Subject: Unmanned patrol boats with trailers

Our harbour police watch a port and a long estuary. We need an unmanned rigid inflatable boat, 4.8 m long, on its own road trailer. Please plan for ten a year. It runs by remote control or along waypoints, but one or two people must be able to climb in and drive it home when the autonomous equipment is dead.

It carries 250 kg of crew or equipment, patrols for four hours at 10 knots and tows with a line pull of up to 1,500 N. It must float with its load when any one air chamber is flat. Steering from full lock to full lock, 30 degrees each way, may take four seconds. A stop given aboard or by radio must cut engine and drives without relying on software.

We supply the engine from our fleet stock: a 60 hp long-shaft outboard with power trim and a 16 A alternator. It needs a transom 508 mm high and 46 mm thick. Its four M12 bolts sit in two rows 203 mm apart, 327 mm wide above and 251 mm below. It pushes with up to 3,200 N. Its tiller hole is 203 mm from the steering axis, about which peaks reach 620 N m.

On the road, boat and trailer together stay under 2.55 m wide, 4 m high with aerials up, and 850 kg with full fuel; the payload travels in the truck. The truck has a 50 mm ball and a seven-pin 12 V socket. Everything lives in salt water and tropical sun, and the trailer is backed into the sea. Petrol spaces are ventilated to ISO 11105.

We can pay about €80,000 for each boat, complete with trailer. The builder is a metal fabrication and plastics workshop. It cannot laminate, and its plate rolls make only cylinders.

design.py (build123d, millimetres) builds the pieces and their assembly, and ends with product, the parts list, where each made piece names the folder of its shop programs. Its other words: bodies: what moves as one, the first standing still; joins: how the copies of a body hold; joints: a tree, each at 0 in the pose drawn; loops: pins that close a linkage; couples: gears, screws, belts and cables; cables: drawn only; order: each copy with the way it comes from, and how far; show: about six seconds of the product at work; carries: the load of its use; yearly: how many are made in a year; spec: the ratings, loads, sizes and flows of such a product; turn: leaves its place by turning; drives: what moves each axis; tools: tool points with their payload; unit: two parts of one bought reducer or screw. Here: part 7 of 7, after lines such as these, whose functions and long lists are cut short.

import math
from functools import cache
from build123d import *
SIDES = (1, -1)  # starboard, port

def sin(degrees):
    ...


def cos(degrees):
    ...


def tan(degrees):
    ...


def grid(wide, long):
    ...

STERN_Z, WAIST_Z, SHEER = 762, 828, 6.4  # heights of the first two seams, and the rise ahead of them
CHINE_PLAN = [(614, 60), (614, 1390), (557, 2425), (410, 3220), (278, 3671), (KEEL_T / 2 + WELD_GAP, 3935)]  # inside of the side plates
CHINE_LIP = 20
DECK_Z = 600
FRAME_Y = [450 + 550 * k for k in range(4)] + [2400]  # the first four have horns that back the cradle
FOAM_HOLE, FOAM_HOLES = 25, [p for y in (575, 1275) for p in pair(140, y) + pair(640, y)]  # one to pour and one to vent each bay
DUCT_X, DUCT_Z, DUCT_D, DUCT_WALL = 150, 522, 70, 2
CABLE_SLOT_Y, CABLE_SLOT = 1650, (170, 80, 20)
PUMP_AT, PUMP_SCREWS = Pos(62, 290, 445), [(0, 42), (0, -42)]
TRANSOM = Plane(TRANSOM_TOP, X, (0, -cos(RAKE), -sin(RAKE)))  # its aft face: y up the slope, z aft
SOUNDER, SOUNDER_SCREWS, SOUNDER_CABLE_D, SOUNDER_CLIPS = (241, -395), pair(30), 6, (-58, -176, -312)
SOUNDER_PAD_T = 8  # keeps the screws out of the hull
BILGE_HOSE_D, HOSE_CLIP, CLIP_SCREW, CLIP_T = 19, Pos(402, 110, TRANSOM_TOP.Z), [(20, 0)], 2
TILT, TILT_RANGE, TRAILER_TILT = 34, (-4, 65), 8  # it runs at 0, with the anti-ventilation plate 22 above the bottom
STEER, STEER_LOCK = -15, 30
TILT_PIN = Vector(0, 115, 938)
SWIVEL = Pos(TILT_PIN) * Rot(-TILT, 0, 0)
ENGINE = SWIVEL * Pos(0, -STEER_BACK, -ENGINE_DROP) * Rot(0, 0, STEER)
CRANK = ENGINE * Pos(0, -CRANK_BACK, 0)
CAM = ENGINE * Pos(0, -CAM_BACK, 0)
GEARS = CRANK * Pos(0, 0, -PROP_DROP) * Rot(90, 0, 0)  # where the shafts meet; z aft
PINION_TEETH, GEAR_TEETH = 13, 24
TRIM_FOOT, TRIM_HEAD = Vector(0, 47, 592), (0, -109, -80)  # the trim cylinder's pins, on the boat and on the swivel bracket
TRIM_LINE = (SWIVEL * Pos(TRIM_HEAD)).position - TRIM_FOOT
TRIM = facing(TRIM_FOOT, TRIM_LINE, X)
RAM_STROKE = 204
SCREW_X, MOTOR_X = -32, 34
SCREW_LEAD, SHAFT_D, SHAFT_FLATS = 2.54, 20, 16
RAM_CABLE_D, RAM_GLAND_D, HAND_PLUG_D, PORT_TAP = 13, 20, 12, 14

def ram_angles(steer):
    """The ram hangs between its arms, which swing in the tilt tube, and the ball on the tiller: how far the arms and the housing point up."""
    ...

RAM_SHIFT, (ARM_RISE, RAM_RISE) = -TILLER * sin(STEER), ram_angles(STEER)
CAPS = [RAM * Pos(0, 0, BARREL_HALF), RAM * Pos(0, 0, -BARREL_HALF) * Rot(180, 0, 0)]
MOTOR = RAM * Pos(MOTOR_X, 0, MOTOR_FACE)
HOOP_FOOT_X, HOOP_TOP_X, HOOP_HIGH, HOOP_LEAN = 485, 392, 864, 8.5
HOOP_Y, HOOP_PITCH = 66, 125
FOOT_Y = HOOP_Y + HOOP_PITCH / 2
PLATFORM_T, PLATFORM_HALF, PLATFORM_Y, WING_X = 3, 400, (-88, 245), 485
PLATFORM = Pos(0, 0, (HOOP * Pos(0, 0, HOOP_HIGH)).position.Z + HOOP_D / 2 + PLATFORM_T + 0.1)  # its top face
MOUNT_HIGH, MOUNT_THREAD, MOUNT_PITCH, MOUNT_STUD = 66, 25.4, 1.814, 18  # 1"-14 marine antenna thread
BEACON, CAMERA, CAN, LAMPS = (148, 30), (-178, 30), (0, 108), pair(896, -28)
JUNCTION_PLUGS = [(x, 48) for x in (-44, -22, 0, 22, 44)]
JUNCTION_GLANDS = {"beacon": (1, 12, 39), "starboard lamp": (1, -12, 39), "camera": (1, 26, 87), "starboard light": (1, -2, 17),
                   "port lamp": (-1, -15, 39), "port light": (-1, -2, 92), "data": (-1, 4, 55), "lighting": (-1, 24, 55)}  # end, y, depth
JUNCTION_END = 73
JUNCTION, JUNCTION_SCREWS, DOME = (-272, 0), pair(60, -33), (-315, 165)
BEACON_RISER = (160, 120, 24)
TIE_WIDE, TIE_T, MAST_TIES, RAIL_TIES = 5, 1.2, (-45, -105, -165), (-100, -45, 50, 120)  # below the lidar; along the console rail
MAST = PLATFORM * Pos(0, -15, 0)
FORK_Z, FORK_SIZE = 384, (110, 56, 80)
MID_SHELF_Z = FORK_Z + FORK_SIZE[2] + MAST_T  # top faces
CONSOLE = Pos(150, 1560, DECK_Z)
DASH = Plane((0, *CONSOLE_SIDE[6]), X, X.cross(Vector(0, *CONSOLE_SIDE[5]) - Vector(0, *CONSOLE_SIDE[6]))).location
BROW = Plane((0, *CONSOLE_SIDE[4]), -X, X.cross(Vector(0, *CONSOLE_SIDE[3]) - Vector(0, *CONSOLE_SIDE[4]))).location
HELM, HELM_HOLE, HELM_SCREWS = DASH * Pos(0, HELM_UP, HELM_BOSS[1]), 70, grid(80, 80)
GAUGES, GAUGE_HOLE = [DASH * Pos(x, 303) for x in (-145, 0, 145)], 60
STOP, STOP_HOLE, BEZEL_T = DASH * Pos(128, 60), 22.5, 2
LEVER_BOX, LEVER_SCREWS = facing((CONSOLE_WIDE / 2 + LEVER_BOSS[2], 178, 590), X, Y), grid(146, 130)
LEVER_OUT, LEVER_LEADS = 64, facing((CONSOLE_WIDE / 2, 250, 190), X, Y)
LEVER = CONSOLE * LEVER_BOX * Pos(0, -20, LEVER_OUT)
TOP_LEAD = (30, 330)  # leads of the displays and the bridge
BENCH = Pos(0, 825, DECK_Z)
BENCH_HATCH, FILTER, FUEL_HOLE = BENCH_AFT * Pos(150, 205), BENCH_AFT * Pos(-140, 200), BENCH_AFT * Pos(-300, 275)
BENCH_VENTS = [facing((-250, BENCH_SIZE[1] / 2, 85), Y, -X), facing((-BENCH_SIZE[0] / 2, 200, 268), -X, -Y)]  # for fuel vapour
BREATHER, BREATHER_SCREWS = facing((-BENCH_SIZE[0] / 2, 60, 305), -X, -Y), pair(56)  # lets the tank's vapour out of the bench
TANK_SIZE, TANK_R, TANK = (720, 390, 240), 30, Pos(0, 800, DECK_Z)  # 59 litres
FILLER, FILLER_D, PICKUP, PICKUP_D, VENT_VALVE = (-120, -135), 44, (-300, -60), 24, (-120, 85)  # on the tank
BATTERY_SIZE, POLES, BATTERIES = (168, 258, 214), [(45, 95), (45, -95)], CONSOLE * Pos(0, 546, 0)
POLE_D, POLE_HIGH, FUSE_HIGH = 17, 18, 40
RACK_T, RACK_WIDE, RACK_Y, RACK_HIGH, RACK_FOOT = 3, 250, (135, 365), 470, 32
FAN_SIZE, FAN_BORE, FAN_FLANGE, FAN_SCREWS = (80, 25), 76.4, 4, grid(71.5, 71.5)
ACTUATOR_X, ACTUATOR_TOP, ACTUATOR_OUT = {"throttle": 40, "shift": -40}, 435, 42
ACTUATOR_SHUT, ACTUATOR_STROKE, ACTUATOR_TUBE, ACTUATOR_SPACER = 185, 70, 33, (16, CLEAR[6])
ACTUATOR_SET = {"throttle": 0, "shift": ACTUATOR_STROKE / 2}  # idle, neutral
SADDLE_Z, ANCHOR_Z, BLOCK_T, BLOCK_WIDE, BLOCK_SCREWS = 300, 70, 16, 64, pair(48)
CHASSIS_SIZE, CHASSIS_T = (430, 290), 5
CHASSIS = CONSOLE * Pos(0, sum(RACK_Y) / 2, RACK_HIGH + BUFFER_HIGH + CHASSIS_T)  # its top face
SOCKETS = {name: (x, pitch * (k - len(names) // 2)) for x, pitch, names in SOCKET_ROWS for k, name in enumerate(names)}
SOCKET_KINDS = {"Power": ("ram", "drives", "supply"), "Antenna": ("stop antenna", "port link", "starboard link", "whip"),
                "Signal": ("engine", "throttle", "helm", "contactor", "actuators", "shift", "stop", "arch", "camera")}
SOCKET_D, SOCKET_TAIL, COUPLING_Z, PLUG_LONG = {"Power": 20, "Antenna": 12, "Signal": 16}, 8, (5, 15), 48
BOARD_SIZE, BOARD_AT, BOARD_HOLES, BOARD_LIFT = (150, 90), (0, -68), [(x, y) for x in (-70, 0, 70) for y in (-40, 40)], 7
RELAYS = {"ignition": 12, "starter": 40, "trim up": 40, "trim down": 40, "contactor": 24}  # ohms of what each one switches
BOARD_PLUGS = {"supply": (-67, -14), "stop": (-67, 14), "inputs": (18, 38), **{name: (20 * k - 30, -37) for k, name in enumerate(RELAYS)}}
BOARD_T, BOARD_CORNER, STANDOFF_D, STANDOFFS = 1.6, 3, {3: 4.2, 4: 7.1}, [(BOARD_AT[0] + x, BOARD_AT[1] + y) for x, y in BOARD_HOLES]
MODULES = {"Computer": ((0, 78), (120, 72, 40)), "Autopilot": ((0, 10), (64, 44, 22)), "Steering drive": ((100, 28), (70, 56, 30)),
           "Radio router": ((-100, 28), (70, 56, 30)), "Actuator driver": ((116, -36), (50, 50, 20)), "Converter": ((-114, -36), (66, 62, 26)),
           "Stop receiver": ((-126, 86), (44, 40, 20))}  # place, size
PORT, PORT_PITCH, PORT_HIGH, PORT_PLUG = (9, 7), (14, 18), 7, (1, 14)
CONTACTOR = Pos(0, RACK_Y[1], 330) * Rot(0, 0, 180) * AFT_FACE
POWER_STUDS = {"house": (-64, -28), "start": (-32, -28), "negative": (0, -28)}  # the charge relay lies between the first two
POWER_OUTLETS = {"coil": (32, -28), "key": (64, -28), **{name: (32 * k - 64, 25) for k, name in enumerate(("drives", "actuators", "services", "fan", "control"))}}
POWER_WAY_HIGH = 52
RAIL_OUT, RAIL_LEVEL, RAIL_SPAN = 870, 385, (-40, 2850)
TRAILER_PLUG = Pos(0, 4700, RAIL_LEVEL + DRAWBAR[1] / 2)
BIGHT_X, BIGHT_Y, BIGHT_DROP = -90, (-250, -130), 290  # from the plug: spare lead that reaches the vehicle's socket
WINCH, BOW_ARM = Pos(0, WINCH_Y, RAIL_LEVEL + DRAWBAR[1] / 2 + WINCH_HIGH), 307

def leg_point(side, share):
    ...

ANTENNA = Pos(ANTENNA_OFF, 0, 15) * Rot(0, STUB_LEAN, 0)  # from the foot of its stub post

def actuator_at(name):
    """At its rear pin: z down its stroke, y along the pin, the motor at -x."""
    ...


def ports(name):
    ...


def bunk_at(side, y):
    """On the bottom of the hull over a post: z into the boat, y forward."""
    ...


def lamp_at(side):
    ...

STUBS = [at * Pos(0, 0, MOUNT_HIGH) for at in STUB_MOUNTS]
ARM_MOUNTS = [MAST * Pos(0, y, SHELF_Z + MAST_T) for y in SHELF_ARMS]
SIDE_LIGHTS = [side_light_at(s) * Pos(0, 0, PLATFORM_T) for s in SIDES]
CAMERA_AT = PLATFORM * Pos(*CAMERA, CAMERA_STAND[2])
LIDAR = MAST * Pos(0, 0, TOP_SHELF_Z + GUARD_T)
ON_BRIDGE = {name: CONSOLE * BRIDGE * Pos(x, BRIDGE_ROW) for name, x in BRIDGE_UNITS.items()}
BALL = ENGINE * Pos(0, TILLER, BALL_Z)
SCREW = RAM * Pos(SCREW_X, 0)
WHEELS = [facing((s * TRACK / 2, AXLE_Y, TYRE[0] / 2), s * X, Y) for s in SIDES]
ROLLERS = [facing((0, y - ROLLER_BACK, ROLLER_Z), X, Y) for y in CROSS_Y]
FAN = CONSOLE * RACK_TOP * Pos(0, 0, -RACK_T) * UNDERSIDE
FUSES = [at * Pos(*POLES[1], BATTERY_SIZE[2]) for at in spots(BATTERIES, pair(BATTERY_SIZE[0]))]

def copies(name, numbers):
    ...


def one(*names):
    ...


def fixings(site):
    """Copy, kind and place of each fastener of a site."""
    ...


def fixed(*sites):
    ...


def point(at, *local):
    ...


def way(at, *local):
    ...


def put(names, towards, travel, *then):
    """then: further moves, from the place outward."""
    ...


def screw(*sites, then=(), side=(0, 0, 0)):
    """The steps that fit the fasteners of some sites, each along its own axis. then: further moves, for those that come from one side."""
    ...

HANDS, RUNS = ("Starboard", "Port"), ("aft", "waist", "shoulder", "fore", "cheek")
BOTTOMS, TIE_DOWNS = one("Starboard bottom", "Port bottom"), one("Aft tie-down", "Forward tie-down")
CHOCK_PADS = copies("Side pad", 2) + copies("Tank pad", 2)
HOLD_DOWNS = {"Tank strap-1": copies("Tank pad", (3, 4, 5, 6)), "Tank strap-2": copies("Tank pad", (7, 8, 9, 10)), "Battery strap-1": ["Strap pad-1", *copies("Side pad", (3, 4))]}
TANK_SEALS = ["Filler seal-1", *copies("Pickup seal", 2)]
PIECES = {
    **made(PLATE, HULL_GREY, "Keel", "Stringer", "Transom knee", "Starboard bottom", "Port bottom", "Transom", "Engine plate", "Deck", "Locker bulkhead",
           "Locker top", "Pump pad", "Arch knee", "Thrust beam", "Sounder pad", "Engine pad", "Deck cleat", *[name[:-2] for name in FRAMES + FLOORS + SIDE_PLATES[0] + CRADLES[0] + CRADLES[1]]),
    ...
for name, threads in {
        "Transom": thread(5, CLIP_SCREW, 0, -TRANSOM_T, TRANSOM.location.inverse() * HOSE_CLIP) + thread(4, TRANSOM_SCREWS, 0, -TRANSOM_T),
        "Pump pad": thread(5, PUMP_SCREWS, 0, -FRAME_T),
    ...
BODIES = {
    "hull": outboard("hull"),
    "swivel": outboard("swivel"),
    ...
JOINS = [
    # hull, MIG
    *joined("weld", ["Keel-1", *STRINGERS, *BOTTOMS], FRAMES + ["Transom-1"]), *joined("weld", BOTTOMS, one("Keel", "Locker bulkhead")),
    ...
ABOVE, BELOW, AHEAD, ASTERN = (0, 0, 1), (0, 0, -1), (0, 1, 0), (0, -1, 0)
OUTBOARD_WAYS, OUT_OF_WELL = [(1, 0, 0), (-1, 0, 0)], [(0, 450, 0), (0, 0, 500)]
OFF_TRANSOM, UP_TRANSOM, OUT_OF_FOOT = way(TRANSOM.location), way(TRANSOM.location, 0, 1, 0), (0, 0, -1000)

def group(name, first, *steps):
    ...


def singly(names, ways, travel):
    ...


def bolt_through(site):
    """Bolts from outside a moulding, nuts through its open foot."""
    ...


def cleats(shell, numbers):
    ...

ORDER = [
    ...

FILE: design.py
    group("rack", "Equipment rack-1", *singly(one("Rack web", "Rack leg"), [AHEAD], 260), put(one("Fan frame", "Fan rotor"), (1, 0, 0), 200),
          screw("fan")[0], *[put(nut, BELOW, 6, (120 * s, 0, 0)) for nut, s in zip(fixed("fan")[1::2], SIDES * 2)],
          put("Power box-1", AHEAD, 60), *screw("power box"),
          put(copies("Actuator spacer", 2) + copies("Cable anchor", 2), ASTERN, 60), *[put([f"Cable sleeve-{n}", f"Cable clevis-{n}"], ABOVE, 60) for n in (1, 2)],
          *[step for n in (1, 2) for step in (group(f"actuator {n}", [f"Actuator housing-{n}", f"Actuator rod-{n}"], put(f"Actuator saddle-{n}", BELOW, 130)),
                                              {"put": [f"@actuator {n}"], "path": [[(3 - 2 * n) * 160, 0, 0]]})],
          *screw("actuators"), *[step for name, x in ACTUATOR_X.items() for step in (screw(name + " clevis")[0], put(fixed(name + " clevis")[1], AHEAD, 10, (4 * x, 0, 0)))]),
    group("rail", "Console rail-1", put(copies("Rail lug", 2), AHEAD, 40), put(copies("Bridge post", 2), ABOVE, 40), put("Bridge plate-1", ABOVE, 40),
          put(copies("Lead bush", (9, 10, 11)), BELOW, 60), put(one("Bow camera", "Camera base"), ABOVE, 40), put(one("Compass", "Link whip"), ABOVE, 40), *screw("bridge"),
          {"put": copies("Rail tie", len(RAIL_TIES)), "in_place": "tied"}),
    group("console", "Console-1", *screw("console inserts"), put("Stop bezel-1", way(DASH), 40), put(copies("Gauge", 3) + ["Stop button-1"], way(DASH), 70),
          put(copies("Gauge nut", 3) + ["Stop button nut-1"], way(DASH, 0, 0, -1), 60), put(one("Helm unit", "Helm shaft"), way(DASH), 110), put("Helm backing-1", way(DASH, 0, 0, -1), 90), *screw("helm"),
          put(one("Switch panel", "Battery isolator"), ASTERN, 70), *screw("switches", "isolator"), put(one("Lever box", "Engine lever"), (1, 0, 0), 60),
          put(["Radio whip-1", "Hatch-3", *copies("Louvre vent", 2)], (-1, 0, 0), 60), put("Service hatch-1", AHEAD, 40),
          *screw("lever box", "whip", "console hatches", "console vents"),
          put(one("Chart plotter", "Radio display"), ABOVE, 60), *screw("displays"), put("Windscreen-1", way(BROW), 60), *screw("screen"), put("@rail", ABOVE, 520),
          *singly(copies("Rail backing", 2), OUTBOARD_WAYS[::-1], 40), *bolt_through("rail"), *cleats("console", (1, 2, 3, 4)),
          put(one("Wheel spokes", "Wheel rim"), way(DASH), 80), *screw("wheel"), put("Wheel cap-1", way(DASH), 30)),
    *[group(f"hold-down {n}", strap, put(pads, BELOW, 300)) for n, (strap, pads) in enumerate(HOLD_DOWNS.items(), 1)],
    group("stays", "Stay tube-1", *singly(copies("Backrest stay", 2), OUTBOARD_WAYS, 40)),
    group("backrest", "Backrest-1", *screw("backrest inserts"), put("Back board-1", AHEAD, 40), *screw("back board"), *singly(one("Back foam", "Back cover"), [AHEAD], 70)),
    group("bench", "Bench-1", *screw("bench inserts"), put(["Hatch-2", "Fuel filter-1"], ASTERN, 60), *singly(copies("Louvre vent", (3, 4)), [way(at) for at in BENCH_VENTS], 40),
          put("Tank breather-1", way(BREATHER), 50), *screw("bench hatch", "filter", "bench vents", "breather"), put("Seat board-1", ABOVE, 40),
          *screw("seat board"), *singly(one("Seat foam", "Seat cover"), [ABOVE], 70), put("@stays", ABOVE, 380),
          *singly(copies("Stay backing", 2), OUTBOARD_WAYS[::-1], 40), *bolt_through("stay feet"), *cleats("bench", (5, 6, 7, 8)), put("@backrest", ABOVE, 200), *screw("stay heads")),
    group("boat", "@hull", {"put": copies("Buoyancy foam", 4), "in_place": "poured"}, put(copies("Deck plug", len(FOAM_HOLES)), ABOVE, 20),
          *singly(one("Transom core", "Engine plate"), [AHEAD], 120),
          put(copies("Stern eye", 2) + copies("Cable clip", len(SOUNDER_CLIPS)) + one("Drain plug", "Echo sounder", "Builder plate", "Engine pad"), OFF_TRANSOM, 50),
          *[put([f"Scupper-{n}", f"Scupper flap-{n}"], OFF_TRANSOM, 70) for n in (1, 2)], *screw("eyes", "sounder", "plates"),
          put(copies("Duct bush", 2), ASTERN, 30, (0, 0, 500)), put(one("Bilge pump", "Hatch", "Hose clip", "Slot edging"), ABOVE, 200), *screw("pump", "locker hatch", "hose clip"),
          put("@collar", (0, cos(SHEER + 1), sin(SHEER + 1)), 900), *singly(copies("Aft hinge tape", 2) + copies("Waist hinge tape", 2), [(0.6 * s, 0, -0.8) for s in SIDES], 150),
          *screw("engine", then=OUT_OF_WELL)[::2], put("@outboard", OFF_TRANSOM, 30, [700 * v for v in UP_TRANSOM]), *screw("engine")[1::2],
          put("@tow post", ABOVE, 60), put("@arch", ABOVE, 100), *screw("tow post", "arch", then=OUT_OF_WELL, side=BELOW), put(copies("Harness grommet", 2), ABOVE, 25),
          put(CHOCK_PADS, ABOVE, 60), put("Fuel tank-1", ABOVE, 500), put(TANK_SEALS, ABOVE, 300),
          *singly(["@hold-down 1", "@hold-down 2"], [ABOVE], 500), *screw("tank"), put(one("Tank neck", "Fuel pickup", "Vent valve"), ABOVE, 260),
          group("filler hose", "Filler hose-1", *singly(copies("Hose clamp", (2, 3, 1, 4)), [BELOW, ABOVE], 35)), put("@filler hose", ABOVE, 60),
          *singly(copies("Battery", 2) + ["@hold-down 3", *one("Start fuse", "House fuse"), "@rack"], [ABOVE], 600), *screw("batteries", "rack"), put("@case", ABOVE, 100),
          *[put(nut, BELOW, 18, (250 * s, 0, 0), (0, 0, 400)) for nut, s in zip(fixed("mounts"), SIDES * 2)],
          put("@console", ABOVE, 700),
          *[step for site in ("console feet washers", "console feet") for step in (put(fixed(site)[:2], ABOVE, 24, (0, -300, 0), (0, 0, 1200)), put(fixed(site)[2:], ABOVE, 24))],
          *[put(f"{kind} plug-{n}", BELOW, 60, (0, 170 - SOCKETS[name][1], 0), (0, 0, 220), (0, 400, 0), (0, 0, 900))
            for kind, names in SOCKET_KINDS.items() for n, name in enumerate(names, 1)],
          put("Service hatch-2", way(BROW), 40), *screw("case hatch"),
          put("@bench", ABOVE, 400), *screw("bench feet washers", "bench feet"), put("Fuel filler-1", ABOVE, 160), *screw("filler")),
    {"put": ["@trailer frame"]},
    put(["Torsion axle-1", *copies("Wheel hub", 2)], BELOW, 150), *screw("axle"), put(copies("Mudguard", 2), ABOVE, 200),
    *screw("guards")[:2], *[put(nut, way(at), 12, (0, 0, -150)) for nut, _, at in fixings("guards")[1::2]],
    *[put([f"Road rim-{n}", f"Tyre-{n}"], towards, 250) for n, towards in enumerate(OUTBOARD_WAYS, 1)], *screw("starboard wheel", "port wheel"),
    *[put(f"@roller {n}", ABOVE, 80) for n in (1, 2, 3)], *screw("rollers"), *[put(f"@bunk post {n}", AHEAD, 60) for n in (1, 2, 3, 4)], put(copies("U-bolt", 8), AHEAD, 130),
    put(copies("Clamp plate", 4), ASTERN, 24, (0, 0, -200)), put(fixed("clamps"), ASTERN, 16, (0, 0, 200)), put(copies("Bunk", 2), ABOVE, 60), *screw("bunks"), *singly(copies("Bunk carpet", 2), [way(bunk_at(s, 0)) for s in SIDES], 60),
    put(copies("Tail lamp", 2) + copies("Rear reflector", 2) + ["Number plate-1"], ASTERN, 40), *screw("lamps"), *singly(copies("Side reflector", 2), OUTBOARD_WAYS, 30),
    put(one("Winch", "Coupling", "Trailer plug"), ABOVE, 100), put("Bow stop-1", ASTERN, 60), put("Jockey wheel-1", (1, 0, 0), 60),
    put("Safety loop-1", BELOW, 60), *screw("winch", "drawbar"),
    put("@boat", ABOVE, 900), {"put": TIE_DOWNS, "in_place": "tied"}, put(copies("Strap ratchet", 2), (-1, 0, 0), 150),
]

# ---- Cables and hoses
def lead(d, finish, *corners, bend=0):
    """A cable through corners, each rounded as far as there is room. A corner on a moving body is (body, place)."""
    bodies, points = zip(*[corner if isinstance(corner, tuple) and len(corner) == 2 else ("hull", Vector(corner)) for corner in corners])
    legs = [b - a for a, b in zip(points, points[1:])]
    turns = [0, *(tan(a.get_angle(b) / 2) for a, b in zip(legs, legs[1:])), 0]
    stops = [(bodies[0], points[0], legs[0])]
    for k in range(1, len(legs)):
        radius = min(bend or 10 * d, *(0.97 * legs[n].length / (turns[n] + turns[n + 1] + 0.001) for n in (k - 1, k)))
        stops += [(bodies[k], points[k] + legs[n].normalized() * (s * max(radius * turns[k], 1)), legs[n]) for n, s in ((k - 1, -1), (k, 1))]
    stops.append((bodies[-1], points[-1], legs[-1]))
    return {"d": d, "finish": finish + " rubber", "through": [[body, [round(v, 1) for v in p], [round(v, 3) for v in leg.normalized()]] for body, p, leg in stops]}


def via(at, *points, body="hull"):
    return [(body, (at * Pos(p)).position) for p in points]


def duct(side, lane, off=21):
    """Forward through a duct, in one of its eight lanes."""
    return [(side * DUCT_X + off * cos(45 * lane), y, DUCT_Z + off * sin(45 * lane)) for y in (FRAME_Y[0] - 85, CABLE_SLOT_Y - 22 - 10 * sin(45 * lane))]


def riser(x, high=70):
    """Up through the deck's slot into the console."""
    return via(CONSOLE, (x, 66, -22), (x, 66, high))


def from_port(lane, x, row=0):
    """Through the port duct and the keel, and up into the console."""
    aft, front = duct(-1, lane)
    y = CABLE_SLOT_Y - 24 + 14 * row - 6 * cos(45 * lane)
    return [aft, (front[0], y, front[2]), (CONSOLE.position.X + x, y, front[2]), (CONSOLE.position.X + x, y, DECK_Z + 60)]


def rigging(x, z, *inside):
    """From inside the cowl, out through its entry and over the steering ram, with slack for tilt and steering."""
    return [*via(ENGINE, *inside, (x, 95, z), (x, 225, z), (x, 290, z + 65), body="engine"), *via(SWIVEL, (x + 150, 215 + z, z + 75), body="swivel"),
            (x + 215, 235 + z, 690), (x + 90, 110 + z, 570)]


def into_case(name, drop=45):
    """Up into its plug under the electronics case."""
    return via(CHASSIS, *[(*SOCKETS[name], -CHASSIS_T - PLUG_LONG - z) for z in (drop, 0)])


def panel(name, dx=0, dy=0):
    """The back of a panel socket, in the case."""
    return SOCKETS[name][0] + dx, SOCKETS[name][1] + dy, SOCKET_TAIL - CHASSIS_T


def port(unit, name):
    (x, y), size = MODULES[unit]
    dx, dy = ports(unit)[name]
    return x + dx, y + dy, size[2] + PORT_PLUG[1]


def terminal(name):
    x, y = BOARD_PLUGS[name]
    return BOARD_AT[0] + x, BOARD_AT[1] + y, BOARD_LIFT + BOARD_T


def power(name, *then, out=30):
    """Out of a stud or an outlet of the power box, and on through places in the console."""
    x, y = {**POWER_STUDS, **POWER_OUTLETS}[name]
    return via(CONSOLE * CONTACTOR, (x, y, POWER_WAY_HIGH), (x, y, POWER_WAY_HIGH + out)) + via(CONSOLE, *then)


def pole(battery, end, dx=0, up=42):
    x, y = battery * BATTERY_SIZE[0] / 2 + POLES[end][0] + dx, POLES[end][1]
    z = BATTERY_SIZE[2] + (POLE_HIGH, FUSE_HIGH)[end]
    return via(BATTERIES, (x, y, z), (x, y, z + up))


def plug(k, drop=0):
    """From the platform's aft edge in a drip loop to the junction box."""
    x, z = JUNCTION[0] - JUNCTION_PLUGS[k][0], -PLATFORM_T - JUNCTION_PLUGS[k][1]
    return via(PLATFORM, (x, -110, z - drop), (x, -52, z))


def gland(name, out=40):
    """Into an end of the junction box."""
    end, y, z = JUNCTION_GLANDS[name]
    return via(PLATFORM, *[(JUNCTION[0] + end * (JUNCTION_END + x), y, -PLATFORM_T - z) for x in (out, 0)])


def from_the_arch(name, k):
    """Down the port leg of the arch, through its foot, the knee and the port duct, to the case."""
    dx, dy = 7.5 * cos(72 * k), 7.5 * sin(72 * k)
    top, foot = [leg_point(-1, share) + Vector(24 + dx, HOOP_PITCH / 2 + dy, 0) for share in (0.82, 0.15)]
    return [top, foot, (dx - HOOP_FOOT_X, FOOT_Y + dy, 965), (dx - HOOP_FOOT_X, FOOT_Y + dy, 800), (dx - 470, 200 + dy, 690 + dx), (-290, 200 + dy, 690 + dx),
            (-170, 270 + dy, 560 + dx), *from_port((2, 3, 6, 1, 5)[k], 10 * (k % 3) - 70, k // 3),
            *via(CONSOLE, (-150 - 9 * k, 68, 150), (-195, sum(RACK_Y) / 2 + SOCKETS[name][1], 330)), *into_case(name)]


def down_the_mast(k):
    return via(MAST, (58 + 7 * k, 0, 300), (58 + 7 * k, -10, 170), (-20 + 7 * k, -70, 70), (-60 + 7 * k, -125, -25 - 6 * k)) + plug(k, 6 * k)


def under_platform(place, name, high=0):
    """From the foot of a unit on the platform to the junction box."""
    return via(PLATFORM, (*place, high), (*place, -PLATFORM_T - JUNCTION_GLANDS[name][2])) + gland(name)


def from_lever_box(x, y):
    """Down in a bend and through the console's wall."""
    return via(CONSOLE * LEVER_BOX, (5 * x, -135, 30 - 2 * y), (5 * x, -230, 36 - 2 * y)) + via(CONSOLE * LEVER_LEADS, (x, y, 75 - y), (x, y, -55))


# Leads inside the case: diameter and both ends
CASE_LEADS = [
    (4.3, panel("drives", 0, 3), port("Steering drive", "plus")), (4.3, panel("drives", 0, -3), port("Steering drive", "minus")),
    *[(d, panel("ram", dx, dy), port("Steering drive", name)) for d, name, (dx, dy) in zip((3.6, 3.6, 3.6, 4), ("u", "v", "w", "feedback"), grid(7, 7))],
    (7, panel("actuators"), port("Actuator driver", "supply")), (7, panel("supply"), port("Converter", "input")),
    *[(5, panel(name), port("Actuator driver", name)) for name in ACTUATOR_X],
    (4, panel("helm"), port("Steering drive", "bus in")), (4, port("Steering drive", "bus out"), port("Actuator driver", "bus in")),
    (4, port("Actuator driver", "bus out"), port("Autopilot", "bus")),
    *[(4, port("Converter", name), port(unit, "supply")) for name, unit in (("computer", "Computer"), ("router", "Radio router"), ("autopilot", "Autopilot"), ("receiver", "Stop receiver"))],
    (4, port("Converter", "relays"), terminal("supply")), *[(4, port("Converter", name), panel(name, 0, -3)) for name in ("arch", "camera")],
    (4, panel("arch", 0, 3), port("Radio router", "arch")), (4, panel("camera", 0, 3), port("Computer", "camera")),
    *[(3, panel(name), port("Radio router", name)) for name in ("port link", "starboard link", "whip")],
    (4, port("Computer", "router"), port("Radio router", "computer")), (3, port("Computer", "autopilot"), port("Autopilot", "computer")),
    (4, port("Autopilot", "relays"), terminal("inputs")), (3, panel("stop antenna"), port("Stop receiver", "antenna")),
    (3, panel("stop"), port("Stop receiver", "buttons")), (3, port("Stop receiver", "relays"), terminal("stop")), (3, panel("contactor"), terminal("contactor")),
    *[(3, panel("engine", dx, dy), terminal(name)) for name, (dx, dy) in zip(RELAYS, grid(5, 5))]]

# Rails, all 12 V
#   engine: start battery 75 Ah and the engine's 16 A alternator, through a 175 A fuse and the isolator; 25 mm2, 150 A cranking, 40 A trim pump
#   house: house battery 75 Ah through an 80 A fuse and the isolator to the power box, 16 mm2; the box's charge relay joins it to the engine rail while the alternator runs
#   drives: house rail, contactor, 50 A fuse; 2 x 6 mm2, 40 A peak, to the steering drive
#   actuators: house rail, contactor, 20 A fuse; 2 x 2.5 mm2, to the actuator driver, which also feeds the CAN bus through a 2 A fuse
#   control: house rail ahead of the contactor, 20 A fuse, 2 x 2.5 mm2, to the converter: 15 A, of which computer, autopilot, router, relay board, stop receiver and sensors take 8,
#     and 24 V 1.5 A, of which the lidar takes 0.7; the fan has its own 2 A fuse
#   services: house rail ahead of the contactor, 15 A fuse, 2 x 2.5 mm2, to the switch panel's breakers: 10 A for lights, beacon, lamps, displays and VHF
#   bilge pump: straight from the house battery through its own 5 A fuse, ahead of the isolator; 3 A, on its level switch
# Motors and inputs
#   steering motor, its brake and encoder: steering drive, by the ram's hybrid cable, 3 x 4 mm2 and four pairs
#   throttle and shift actuators and their potentiometers: actuator driver, a lead each
#   ignition, starter and trim pump: relay board, by the engine harness, which brings back engine speed and trim angle
#   helm, engine lever, compass and autopilot: one CAN bus to both drivers; lidar, cameras, weather sensor and positioning: junction box, arch cable, router
#   stop button, lanyard switch and stop receiver: in series with every relay coil, so each drops the drive contactor, the ignition and the trim; the steering brake closes
#   with a crew: the key works ignition, starter and trim by its own harness and holds the contactor, through the lanyard switch, the stop button's second contact
#     and the power box's latching relay; the stop receiver trips that relay on command only, by way of the relay board, and the button's third contact resets it;
#     both drivers then follow helm and lever, without autopilot, converter or radio
CABLES = [
    # engine rigging: starter, earth, both harnesses, throttle, shift
    lead(10, "red", *rigging(96, 114, (40, 15, 260), (80, 55, 250), (96, 60, 170)), *duct(1, 0), *riser(72), *via(CONSOLE, (183, 110, 190), (183, 110, 312), (183, 45, 312))),
    lead(10, "black", *rigging(96, 99, (68, -70, 99), (96, -35, 99)), *duct(1, 7), *riser(58, 45), *via(CONSOLE, (215, 110, 120), (215, 560, 275)), *pole(1, 0)[::-1]),
    lead(8, "black", *rigging(80, 114, (100, -140, 215), (100, -140, 150), (80, 20, 130)), *duct(1, 1), *riser(32, 28), *via(CONSOLE, (100, 50, 120), (168, 160, 300)),
         *into_case("engine")),
    lead(8, "red", *rigging(64, 114, (100, -120, 215), (100, -120, 165), (64, 20, 140)), *duct(1, 0, 0), *riser(45, 30), *via(CONSOLE, (150, 70, 110), (190, 200, 190)),
         *from_lever_box(-6, 0)[::-1]),
    *[lead(8, "black", *rigging(x, 99, (x, 10, 99)), duct(1, lane)[0],
           *via(CONSOLE, (ACTUATOR_X[name] / 2, RACK_Y[0] - ACTUATOR_OUT, -92), (ACTUATOR_X[name], RACK_Y[0] - ACTUATOR_OUT, ANCHOR_Z - 32)), bend=120)
      for name, x, lane in (("throttle", 80, 6), ("shift", 64, 5))],
    # fuel, the tank's vent and its level
    lead(13, "dark grey", *rigging(44, 107, (-45, 40, 150), (-30, 75, 140))[:-1], *via(BENCH * FILTER, (200, 0, 48), (34, 0, 48))),
    lead(13, "dark grey", *via(BENCH * FILTER, (-34, 0, 48), (-105, 0, 48), (-160, 75, 70)), *via(TANK, (PICKUP[0], PICKUP[1] - 35, TANK_SIZE[2] + 35))),
    lead(22, "black", *via(TANK * Pos(*VENT_VALVE, TANK_SIZE[2]), (-16, 0, 35), (-90, 0, 35)), *via(BENCH * BREATHER, (0, 0, -90), (0, 0, -12))),
    lead(4, "black", *via(TANK, (PICKUP[0] + 9, PICKUP[1], TANK_SIZE[2] + 35), (PICKUP[0] + 9, -340, TANK_SIZE[2] + 35)), (-185, 290, 540), *from_port(4, -40),
         *via(CONSOLE, (-110, 50, 200), (-145, 60, 590)), *via(CONSOLE * GAUGES[0], (0, -14, -85), (0, -14, -50))),
    # steering ram, with a bight in the well for its stroke and the tilt
    lead(RAM_CABLE_D, "black", *via(CAPS[1], (MOTOR_X, 0, -53), (MOTOR_X, 0, 110), (MOTOR_X + 110, 0, 110), body="ram"), (-150, 380, 700), (-20, 385, 770), (0, 300, 640),
         (60, 200, 600), (129, 260, 560), *duct(1, 4), *riser(-22, 40), *via(CONSOLE, (60, 30, 140), (190, 190, 280)), *into_case("ram", 60), bend=45),
    # echo sounder, bilge pump and its hose
    lead(SOUNDER_CABLE_D, "black", *via(TRANSOM.location, *[(SOUNDER[0], SOUNDER[1] + up, out + 4) for up, out in ((14, SOUNDER_PAD_T), (32, SOUNDER_PAD_T), (62, 0))], (SOUNDER[0], 12, 4)),
         (300, 62, 908), (308, 110, 906), (308, 190, 906), (350, 200, 720), (190, 300, 580), *duct(1, 2), *riser(2, 28),
         *via(CONSOLE, (0, 40, 110), (0, 40, 540), (60, 300, 720), (*TOP_LEAD, 800), (*TOP_LEAD, 942), (-100, 320, 942), (-100, 259, 942)), bend=24),
    lead(6, "black", *via(PUMP_AT, (0, 0, 108), (0, 0, 150), (60, 40, 150)), *duct(1, 3), *riser(-8, 22), *via(CONSOLE, (140, 90, 150), (140, 395, 245), (-60, 395, 245), (-60, 428, 240)),
         *via(FUSES[1], (-21, -16, 26))),
    lead(BILGE_HOSE_D, "white", *via(PUMP_AT, (60, 0, 30), (150, 0, 30)), (330, 300, 700), (402, 290, 830),
         *via(HOSE_CLIP, (0, 150, BILGE_HOSE_D / 2 + CLIP_T), (0, -105, BILGE_HOSE_D / 2 + CLIP_T), (6, -132, -14))),
    # batteries, isolator and power box
    lead(10, "red", *pole(1, 1), *via(CONSOLE, (175, 400, 296), (167, 200, 296), (167, 110, 312), (167, 45, 312))),
    lead(10, "red", *pole(-1, 1, 0, 34), *via(CONSOLE, (-39, 525, 288), (215, 525, 305), (205, 130, 328), (183, 90, 328), (183, 45, 328))),
    lead(8, "red", *power("house", (105, 447, 322), (150, 440, 328), (145, 130, 328), (167, 90, 328), (167, 45, 328))),
    lead(10, "red", *power("start", (195, 482, 312), (195, 130, 312), (183, 80, 312), (183, 45, 312), out=65)),
    lead(10, "black", *pole(1, 0), *pole(-1, 0)[::-1]), lead(8, "black", *pole(-1, 0, 0, 78), *power("negative", out=80)[::-1]),
    lead(3, "black", *via(FUSES[1], (-21, -20, 26), (-55, -20, 26), (-55, 150, 45), (0, 190, 45), (0, 190, POLE_HIGH))),  # the bilge pump's return
    lead(12, "red", *power("drives", (168, 457, 355), out=40), *into_case("drives", 87)),
    lead(7, "red", *power("actuators", (32, 442, 410), (215, 425, 410), (218, 310, 397), out=25), *into_case("actuators")),
    lead(7, "red", *power("services", (230, 497, 345), (230, 400, 350), (230, 90, 450), (175, 85, 450), (175, 40, 450), out=80)),
    lead(7, "red", *power("control", (-168, 447, 355)), *into_case("supply", 87)),
    lead(4, "black", *power("fan", (-32, 440, 420), (-140, 420, 420), (-140, 250, 440), out=23), *via(FAN, (-70, 0, 12), (-FAN_SIZE[0] / 2, 0, 12))),
    lead(5, "black", *power("coil", (-32, 434, 335), (135, 430, 340), (140, 280, 380), out=17), *into_case("contactor")),
    lead(4, "black", *power("key", (-64, 432, 270), (-30, 400, 266), (190, 390, 230), out=15), *from_lever_box(0, -7)[::-1]),
    # actuators, stop button, helm, lever and gauges
    *[lead(6, "black", *via(actuator_at(name), (-60, 0, 29), (-100, 0, 29)), *into_case(name)) for name in ACTUATOR_X],
    lead(5, "black", *via(CONSOLE * STOP, (-4, 0, -48), (-4, 0, -75)), *via(CONSOLE, (-235, 120, 600), (-235, 200, 397)), *into_case("stop")),
    lead(5, "black", *via(CONSOLE * STOP, (4, 0, -48), (4, 0, -70)), *via(CONSOLE, (235, 80, 560), (225, 110, 260)), *from_lever_box(0, 7)[::-1]),
    lead(5, "black", *via(CONSOLE * HELM, (20, 0, -80), (20, 0, -120)), *via(CONSOLE, (235, 200, 620), (240, 250, 397)), *into_case("helm")),
    lead(5, "black", *from_lever_box(6, 0), *via(CONSOLE, (242, 230, 400), (242, 180, 640)), *via(CONSOLE * HELM, (0, -22, -135), (0, -22, -80))),
    lead(6, "red", *via(CONSOLE * LEVER_BOX, (-88, 10, 32), (-90, -30, 32), (-90, -75, 30))),  # lanyard
    *[lead(4, "black", *via(CONSOLE * a, (8, 0, -50), (8, 0, -80)), *via(CONSOLE * b, (-8, 0, -80), (-8, 0, -50))) for a, b in zip(GAUGES, GAUGES[1:])],
    lead(4, "black", *via(CONSOLE * GAUGES[0], (-8, 0, -50), (-8, 0, -105)), *via(CONSOLE * HELM, (-20, 0, -125), (-20, 0, -80))),
    # displays and bridge
    lead(5, "red", *via(CONSOLE, (125, 40, 462), (125, 80, 462), (110, 85, 600), (50, 310, 700), (TOP_LEAD[0], TOP_LEAD[1] - 8, 800), (TOP_LEAD[0], TOP_LEAD[1] - 8, 935), (-85, 300, 935), (-85, 259, 935))),
    lead(4, "black", *via(CONSOLE, (-70, 259, 925), (-70, 285, 925), (120, 285, 925), (120, 259, 925))),
    lead(5, "black", *via(CONSOLE, (-288, 200, 820), (-288, 200, 780), (-288, 260, 780), (-275, 265, 940), (-200, 345, 940), (150, 355, 940), (150, 259, 940))),

    *[lead(d, "black", *via(at, (0, 0, 0), (0, 0, -70)), *via(CONSOLE, *[(TOP_LEAD[0] + 7 * (k - 1), TOP_LEAD[1] + 7 * (k == 1), z) for z in (1060, 820)]), *end)
      for k, (at, d, end) in enumerate(zip(ON_BRIDGE.values(), (4.5, 5, 4), (
          via(CONSOLE, (-235, 290, 620), (-235, 298, 397)) + into_case("camera"), via(CONSOLE * HELM, (0, 22, -130), (0, 22, -80)),
          via(CONSOLE, (-235, 322, 620), (-235, 322, 397)) + into_case("whip"))))],
    *[lead(d, "grey", *via(CHASSIS, a, *[(x, y, max(a[2], b[2], 40) + 3.2 * d + k % 3 * 3) for x, y, _ in (a, b)], b)) for k, (d, a, b) in enumerate(CASE_LEADS)],
    # from the arch: Ethernet with the sensors' supply, a feeder for each antenna, and the lighting cable
    lead(8, "black", *gland("data", 30)[::-1], *from_the_arch("arch", 4)),
    *[lead(6, "black", *via(at * ANTENNA, (0, 0, -28), (0, 0, -58)), *via(PLATFORM, *loop), *from_the_arch(name, k)) for at, name, k, loop in zip(
        STUBS, ("starboard link", "port link"), (3, 2), ([(340, -65, 12), (90, -80, 8), (-90, -110, 10), (-330, -135, 30), (-372, -120, -76), (-372, -10, -80)],
                                                         [(-420, -120, 20), (-440, -130, -120), (-330, -130, -150), (-365, -60, -120), (-395, 10, -115)]))],
    lead(5, "black", *via(PLATFORM, (*CAN, 0), (*CAN, -45), (-190, 66, -45), (-375, 66, -45)), *from_the_arch("stop antenna", 1)),
    lead(6, "red", *gland("lighting", 25)[::-1], *from_the_arch("arch", 0)[:-4], *via(CONSOLE, (-50, 30, 140), (90, 35, 300), (160, 80, 400), (160, 80, 462), (160, 40, 462))),
    # mast: lidar, all-round light, positioning antenna and weather sensor
    lead(7, "dark grey", *via(LIDAR, (85, 0, 12), (125, 0, 5), (195, 0, -65), (150, 0, -105), (110, -8, -12), (68, 0, -12), (68, 0, -180), (92, 0, -200), (88, 0, -290)), *down_the_mast(0)),
    lead(5, "black", *via(MAST, (0, 0, MID_SHELF_Z), (0, 0, MID_SHELF_Z - 35), (20, -60, FORK_Z + 15)), *down_the_mast(1)),
    lead(5, "black", *via(ARM_MOUNTS[0], (19, 0, MOUNT_HIGH + 10), (62, 0, MOUNT_HIGH + 5), (62, 60, -25)), *down_the_mast(2)[2:]),
    lead(5, "black", *via(ARM_MOUNTS[1], (23, 0, MOUNT_HIGH + 30), (75, 0, MOUNT_HIGH + 30)), *down_the_mast(3)[1:]),
    # platform: beacon, cameras, lamps and side lights
    lead(5, "black", *under_platform(BEACON, "beacon", BEACON_RISER[2])),
    *[lead(5, "black", *under_platform(place, hand.lower() + " lamp")) for place, hand in zip(LAMPS, HANDS)],
    lead(5, "black", *via(CAMERA_AT, (0, 0, 0), (0, 0, -35), (18, 0, -75), (18, 0, -140)), *gland("camera", 39)),
    lead(5, "black", *via(PLATFORM, (*DOME, -PLATFORM_T), (*DOME, 30), (-255, 90, 20), (-255, -115, 20)), *plug(4)),
    *[lead(4, "black", *via(at, (0, 0, 0), (0, 0, -22)), *gland(hand.lower() + " light", out)) for at, hand, out in zip(SIDE_LIGHTS, HANDS, (590, 45))],
    # trailer: winch strap and lamps
    lead(12, "dark grey", (0, CHINE_PLAN[-1][1] + CHINE_LIP + 10, 830), *via(WINCH, (0, -40, 75))),
    *[lead(6, "black", *via(lamp_at(s), (0, 33, 15), (0, 66, 15), (0, 66, -40)), (s * (RAIL_OUT - 20), 130, RAIL_LEVEL + 46), (s * (RAIL_OUT - 20), RAIL_SPAN[1], RAIL_LEVEL + 46),
           (s * 36, 4200, RAIL_LEVEL + 46), *via(TRAILER_PLUG, (s * 36, -300, 6)),
           *via(TRAILER_PLUG * Pos(BIGHT_X + s * 4, 0), (0, BIGHT_Y[0] + s * 4, 6), (0, BIGHT_Y[0] + s * 4, -BIGHT_DROP), (0, BIGHT_Y[1] - s * 4, -BIGHT_DROP), (0, BIGHT_Y[1] - s * 4, 24)),
           *via(TRAILER_PLUG, (s * 4, -90, 24), (s * 4, -30, 24))) for s in SIDES],
]


def hinge(name, on, moves, at, axis=(0, 0, 1), **more):
    return {"name": name, "type": "hinge", "on": on, "moves": moves, "at": point(at, 0, 0, 0), "axis": way(at, *axis), **more}


def slide(name, on, moves, at, ends):
    return {**hinge(name, on, moves, at), "type": "slide", "range": [round(end, 1) for end in ends]}


def ram_range(angle):
    """From amidships to full lock."""
    amidships, lock, drawn = [angle(*ram_angles(steer)) for steer in (0, STEER_LOCK, STEER)]
    return [math.floor(amidships - drawn), math.ceil(lock - drawn)]


def trim_stroke(tilt):
    return ((Pos(TILT_PIN) * Rot(-tilt, 0, 0) * Pos(TRIM_HEAD)).position - TRIM_FOOT).length - TRIM_LINE.length


product = {
    "name": "Unmanned rigid inflatable boat, 4.8 m, on its trailer",
    "yearly": 10,
    "pieces": PIECES,
    "bodies": BODIES,
    "joins": JOINS,
    "joints": [
        # The whole range is free afloat. On the trailer the aft keel roller ends it at 5 degrees and the aft tie-down beyond 50.
        hinge("tilt", "hull", "swivel", SWIVEL, (-1, 0, 0), range=[end - TILT for end in TILT_RANGE]),
        hinge("trim swing", "hull", "trim cylinder", TRIM, (1, 0, 0), range=[-8, 4]),
        slide("trim stroke", "trim cylinder", "trim rod", TRIM, map(trim_stroke, TILT_RANGE)),
        hinge("steer", "swivel", "engine", ENGINE, range=[-STEER_LOCK - STEER, STEER_LOCK - STEER]),
        hinge("arms", "swivel", "arms", SWIVEL, (1, 0, 0), range=ram_range(lambda arms, housing: arms)),
        {**hinge("ram", "arms", "ram", SCREW), "type": "turn-slide",
         "range": {"slide": [round(-s * RAM_STROKE / 2 - RAM_SHIFT, 1) for s in SIDES], "turn": ram_range(lambda arms, housing: housing - arms)}},
        hinge("screw", "ram", "screw", SCREW),
        hinge("steering rotor", "ram", "steering rotor", MOTOR),
        hinge("propeller", "engine", "propeller", GEARS, (0, 0, -1)),
        hinge("astern gear", "engine", "astern gear", GEARS, (0, 0, -1)),
        hinge("crank", "engine", "crank", CRANK, (0, 0, -1)),
        hinge("cam", "engine", "cam", CAM, (0, 0, -1)),
        *[slide(name, "hull", name + " rod", actuator_at(name), [-ACTUATOR_SET[name], ACTUATOR_STROKE - ACTUATOR_SET[name]]) for name in ACTUATOR_X],
        hinge("fan", "hull", "fan", FAN),
        hinge("wheel", "hull", "wheel", CONSOLE * HELM, holds_by=["Helm unit-1", "Helm shaft-1"]),
        hinge("lever", "hull", "lever", LEVER, range=[-60, 60], holds_by=["Lever box-1", "Engine lever-1"]),
        hinge("starboard wheel", "hull", "starboard wheel", WHEELS[0]),
        hinge("port wheel", "hull", "port wheel", WHEELS[1]),
        *[hinge(f"keel roller {n}", "hull", f"keel roller {n}", at) for n, at in enumerate(ROLLERS, 1)],
    ],
    "loops": [{"between": ["trim rod", "swivel"], "at": point(SWIVEL, *TRIM_HEAD), "axis": [1, 0, 0]},
              {"between": ["ram", "engine"], "type": "ball", "at": point(BALL, 0, 0, 0), "axis": way(SWIVEL)}],
    "couples": [{"follows": "screw", "drive": "ram.slide", "ratio": 360 / SCREW_LEAD, "between": ["Screw tube-1", "Ram shaft-1"], "unit": True},
                {"follows": "steering rotor", "drive": "screw", "between": ["Motor pulley-1", "Screw pulley-1"], "belt": "Ram belt-1"},
                {"follows": "crank", "drive": "propeller", "ratio": GEAR_TEETH / PINION_TEETH, "between": ["Pinion-1", "Bevel gear-1"], "unit": True},
                {"follows": "astern gear", "drive": "crank", "ratio": -PINION_TEETH / GEAR_TEETH, "between": ["Bevel gear-2", "Pinion-1"], "unit": True},
                {"follows": "cam", "drive": "crank", "between": ["Camshaft-1", "Crankshaft-1"], "belt": "Cam belt-1"}],
    # The trim piston works at 12 MPa and is relieved at 16, on an arm of 110 at full tilt and 120 under way.
    "drives": [{"joint": "tilt", "by": ["Trim cylinder-1", "Trim rod-1"], "rated": 1900, "peak": 2500, "speed": 5, "brake": True},
               # The screw gives 1,980 N, and 1,840 after guides and wipers; twice that at the peak. These torques hold at full lock; amidships they are 370 and 740.
               {"joint": "steer", "by": ["Steering stator-1", "Steering rotor-1"], "rated": 310, "peak": 620, "speed": 20, "brake": True},
               {"joint": "propeller", "by": ["Cylinder block-1", "Crankshaft-1"], "rated": 135, "peak": 150, "speed": 17800},
               *[{"joint": name, "by": [f"Actuator housing-{n}", f"Actuator rod-{n}"], "rated": 250, "peak": 300, "speed": 50, "brake": True} for n, name in enumerate(ACTUATOR_X, 1)]],
    "tools": [{"on": "Deck-1", "at": [0, 1350, DECK_Z], "payload_kg": 250}],
    "carries": [{"on": ["Deck-1"], "newtons": 2500}, {"on": ["Seat board-1"], "newtons": 1600}],
    "cables": CABLES,
    "order": ORDER,
    "show": [{"move": {"tilt": TRAILER_TILT - TILT}, "seconds": 1.2},
             {"move": {"shift": 35, "lever": -25, "propeller": 180}, "seconds": 0.5},
             {"move": {"throttle": 70, "lever": -58, "steer": STEER_LOCK - STEER, "wheel": -1240, "propeller": 1260}, "seconds": 1.5},
             {"move": {"steer": -STEER_LOCK - STEER, "wheel": 380, "propeller": 2880}, "seconds": 2},
             {"move": {"throttle": 0, "shift": 0, "lever": 0, "steer": 0, "wheel": 0, "propeller": 3240}, "seconds": 1},
             {"move": {"tilt": 0}, "seconds": 1}],
    "spec": {"grams": 760000, "volts": 12,
             "loads": [{"joint": "steer", "newton_metres": 620}, {"on": "Propeller-1", "newtons": 3200, "way": way(GEARS, 0, 0, -1)},
                       {"on": "Tow post disc-1", "newtons": 1500, "way": ASTERN}, {"on": "Console rail-1", "newtons": 500, "way": ASTERN},
                       {"on": "Backrest-1", "newtons": 560, "way": ASTERN}, {"on": "Winch-1", "newtons": 2700, "way": ASTERN}]},
}
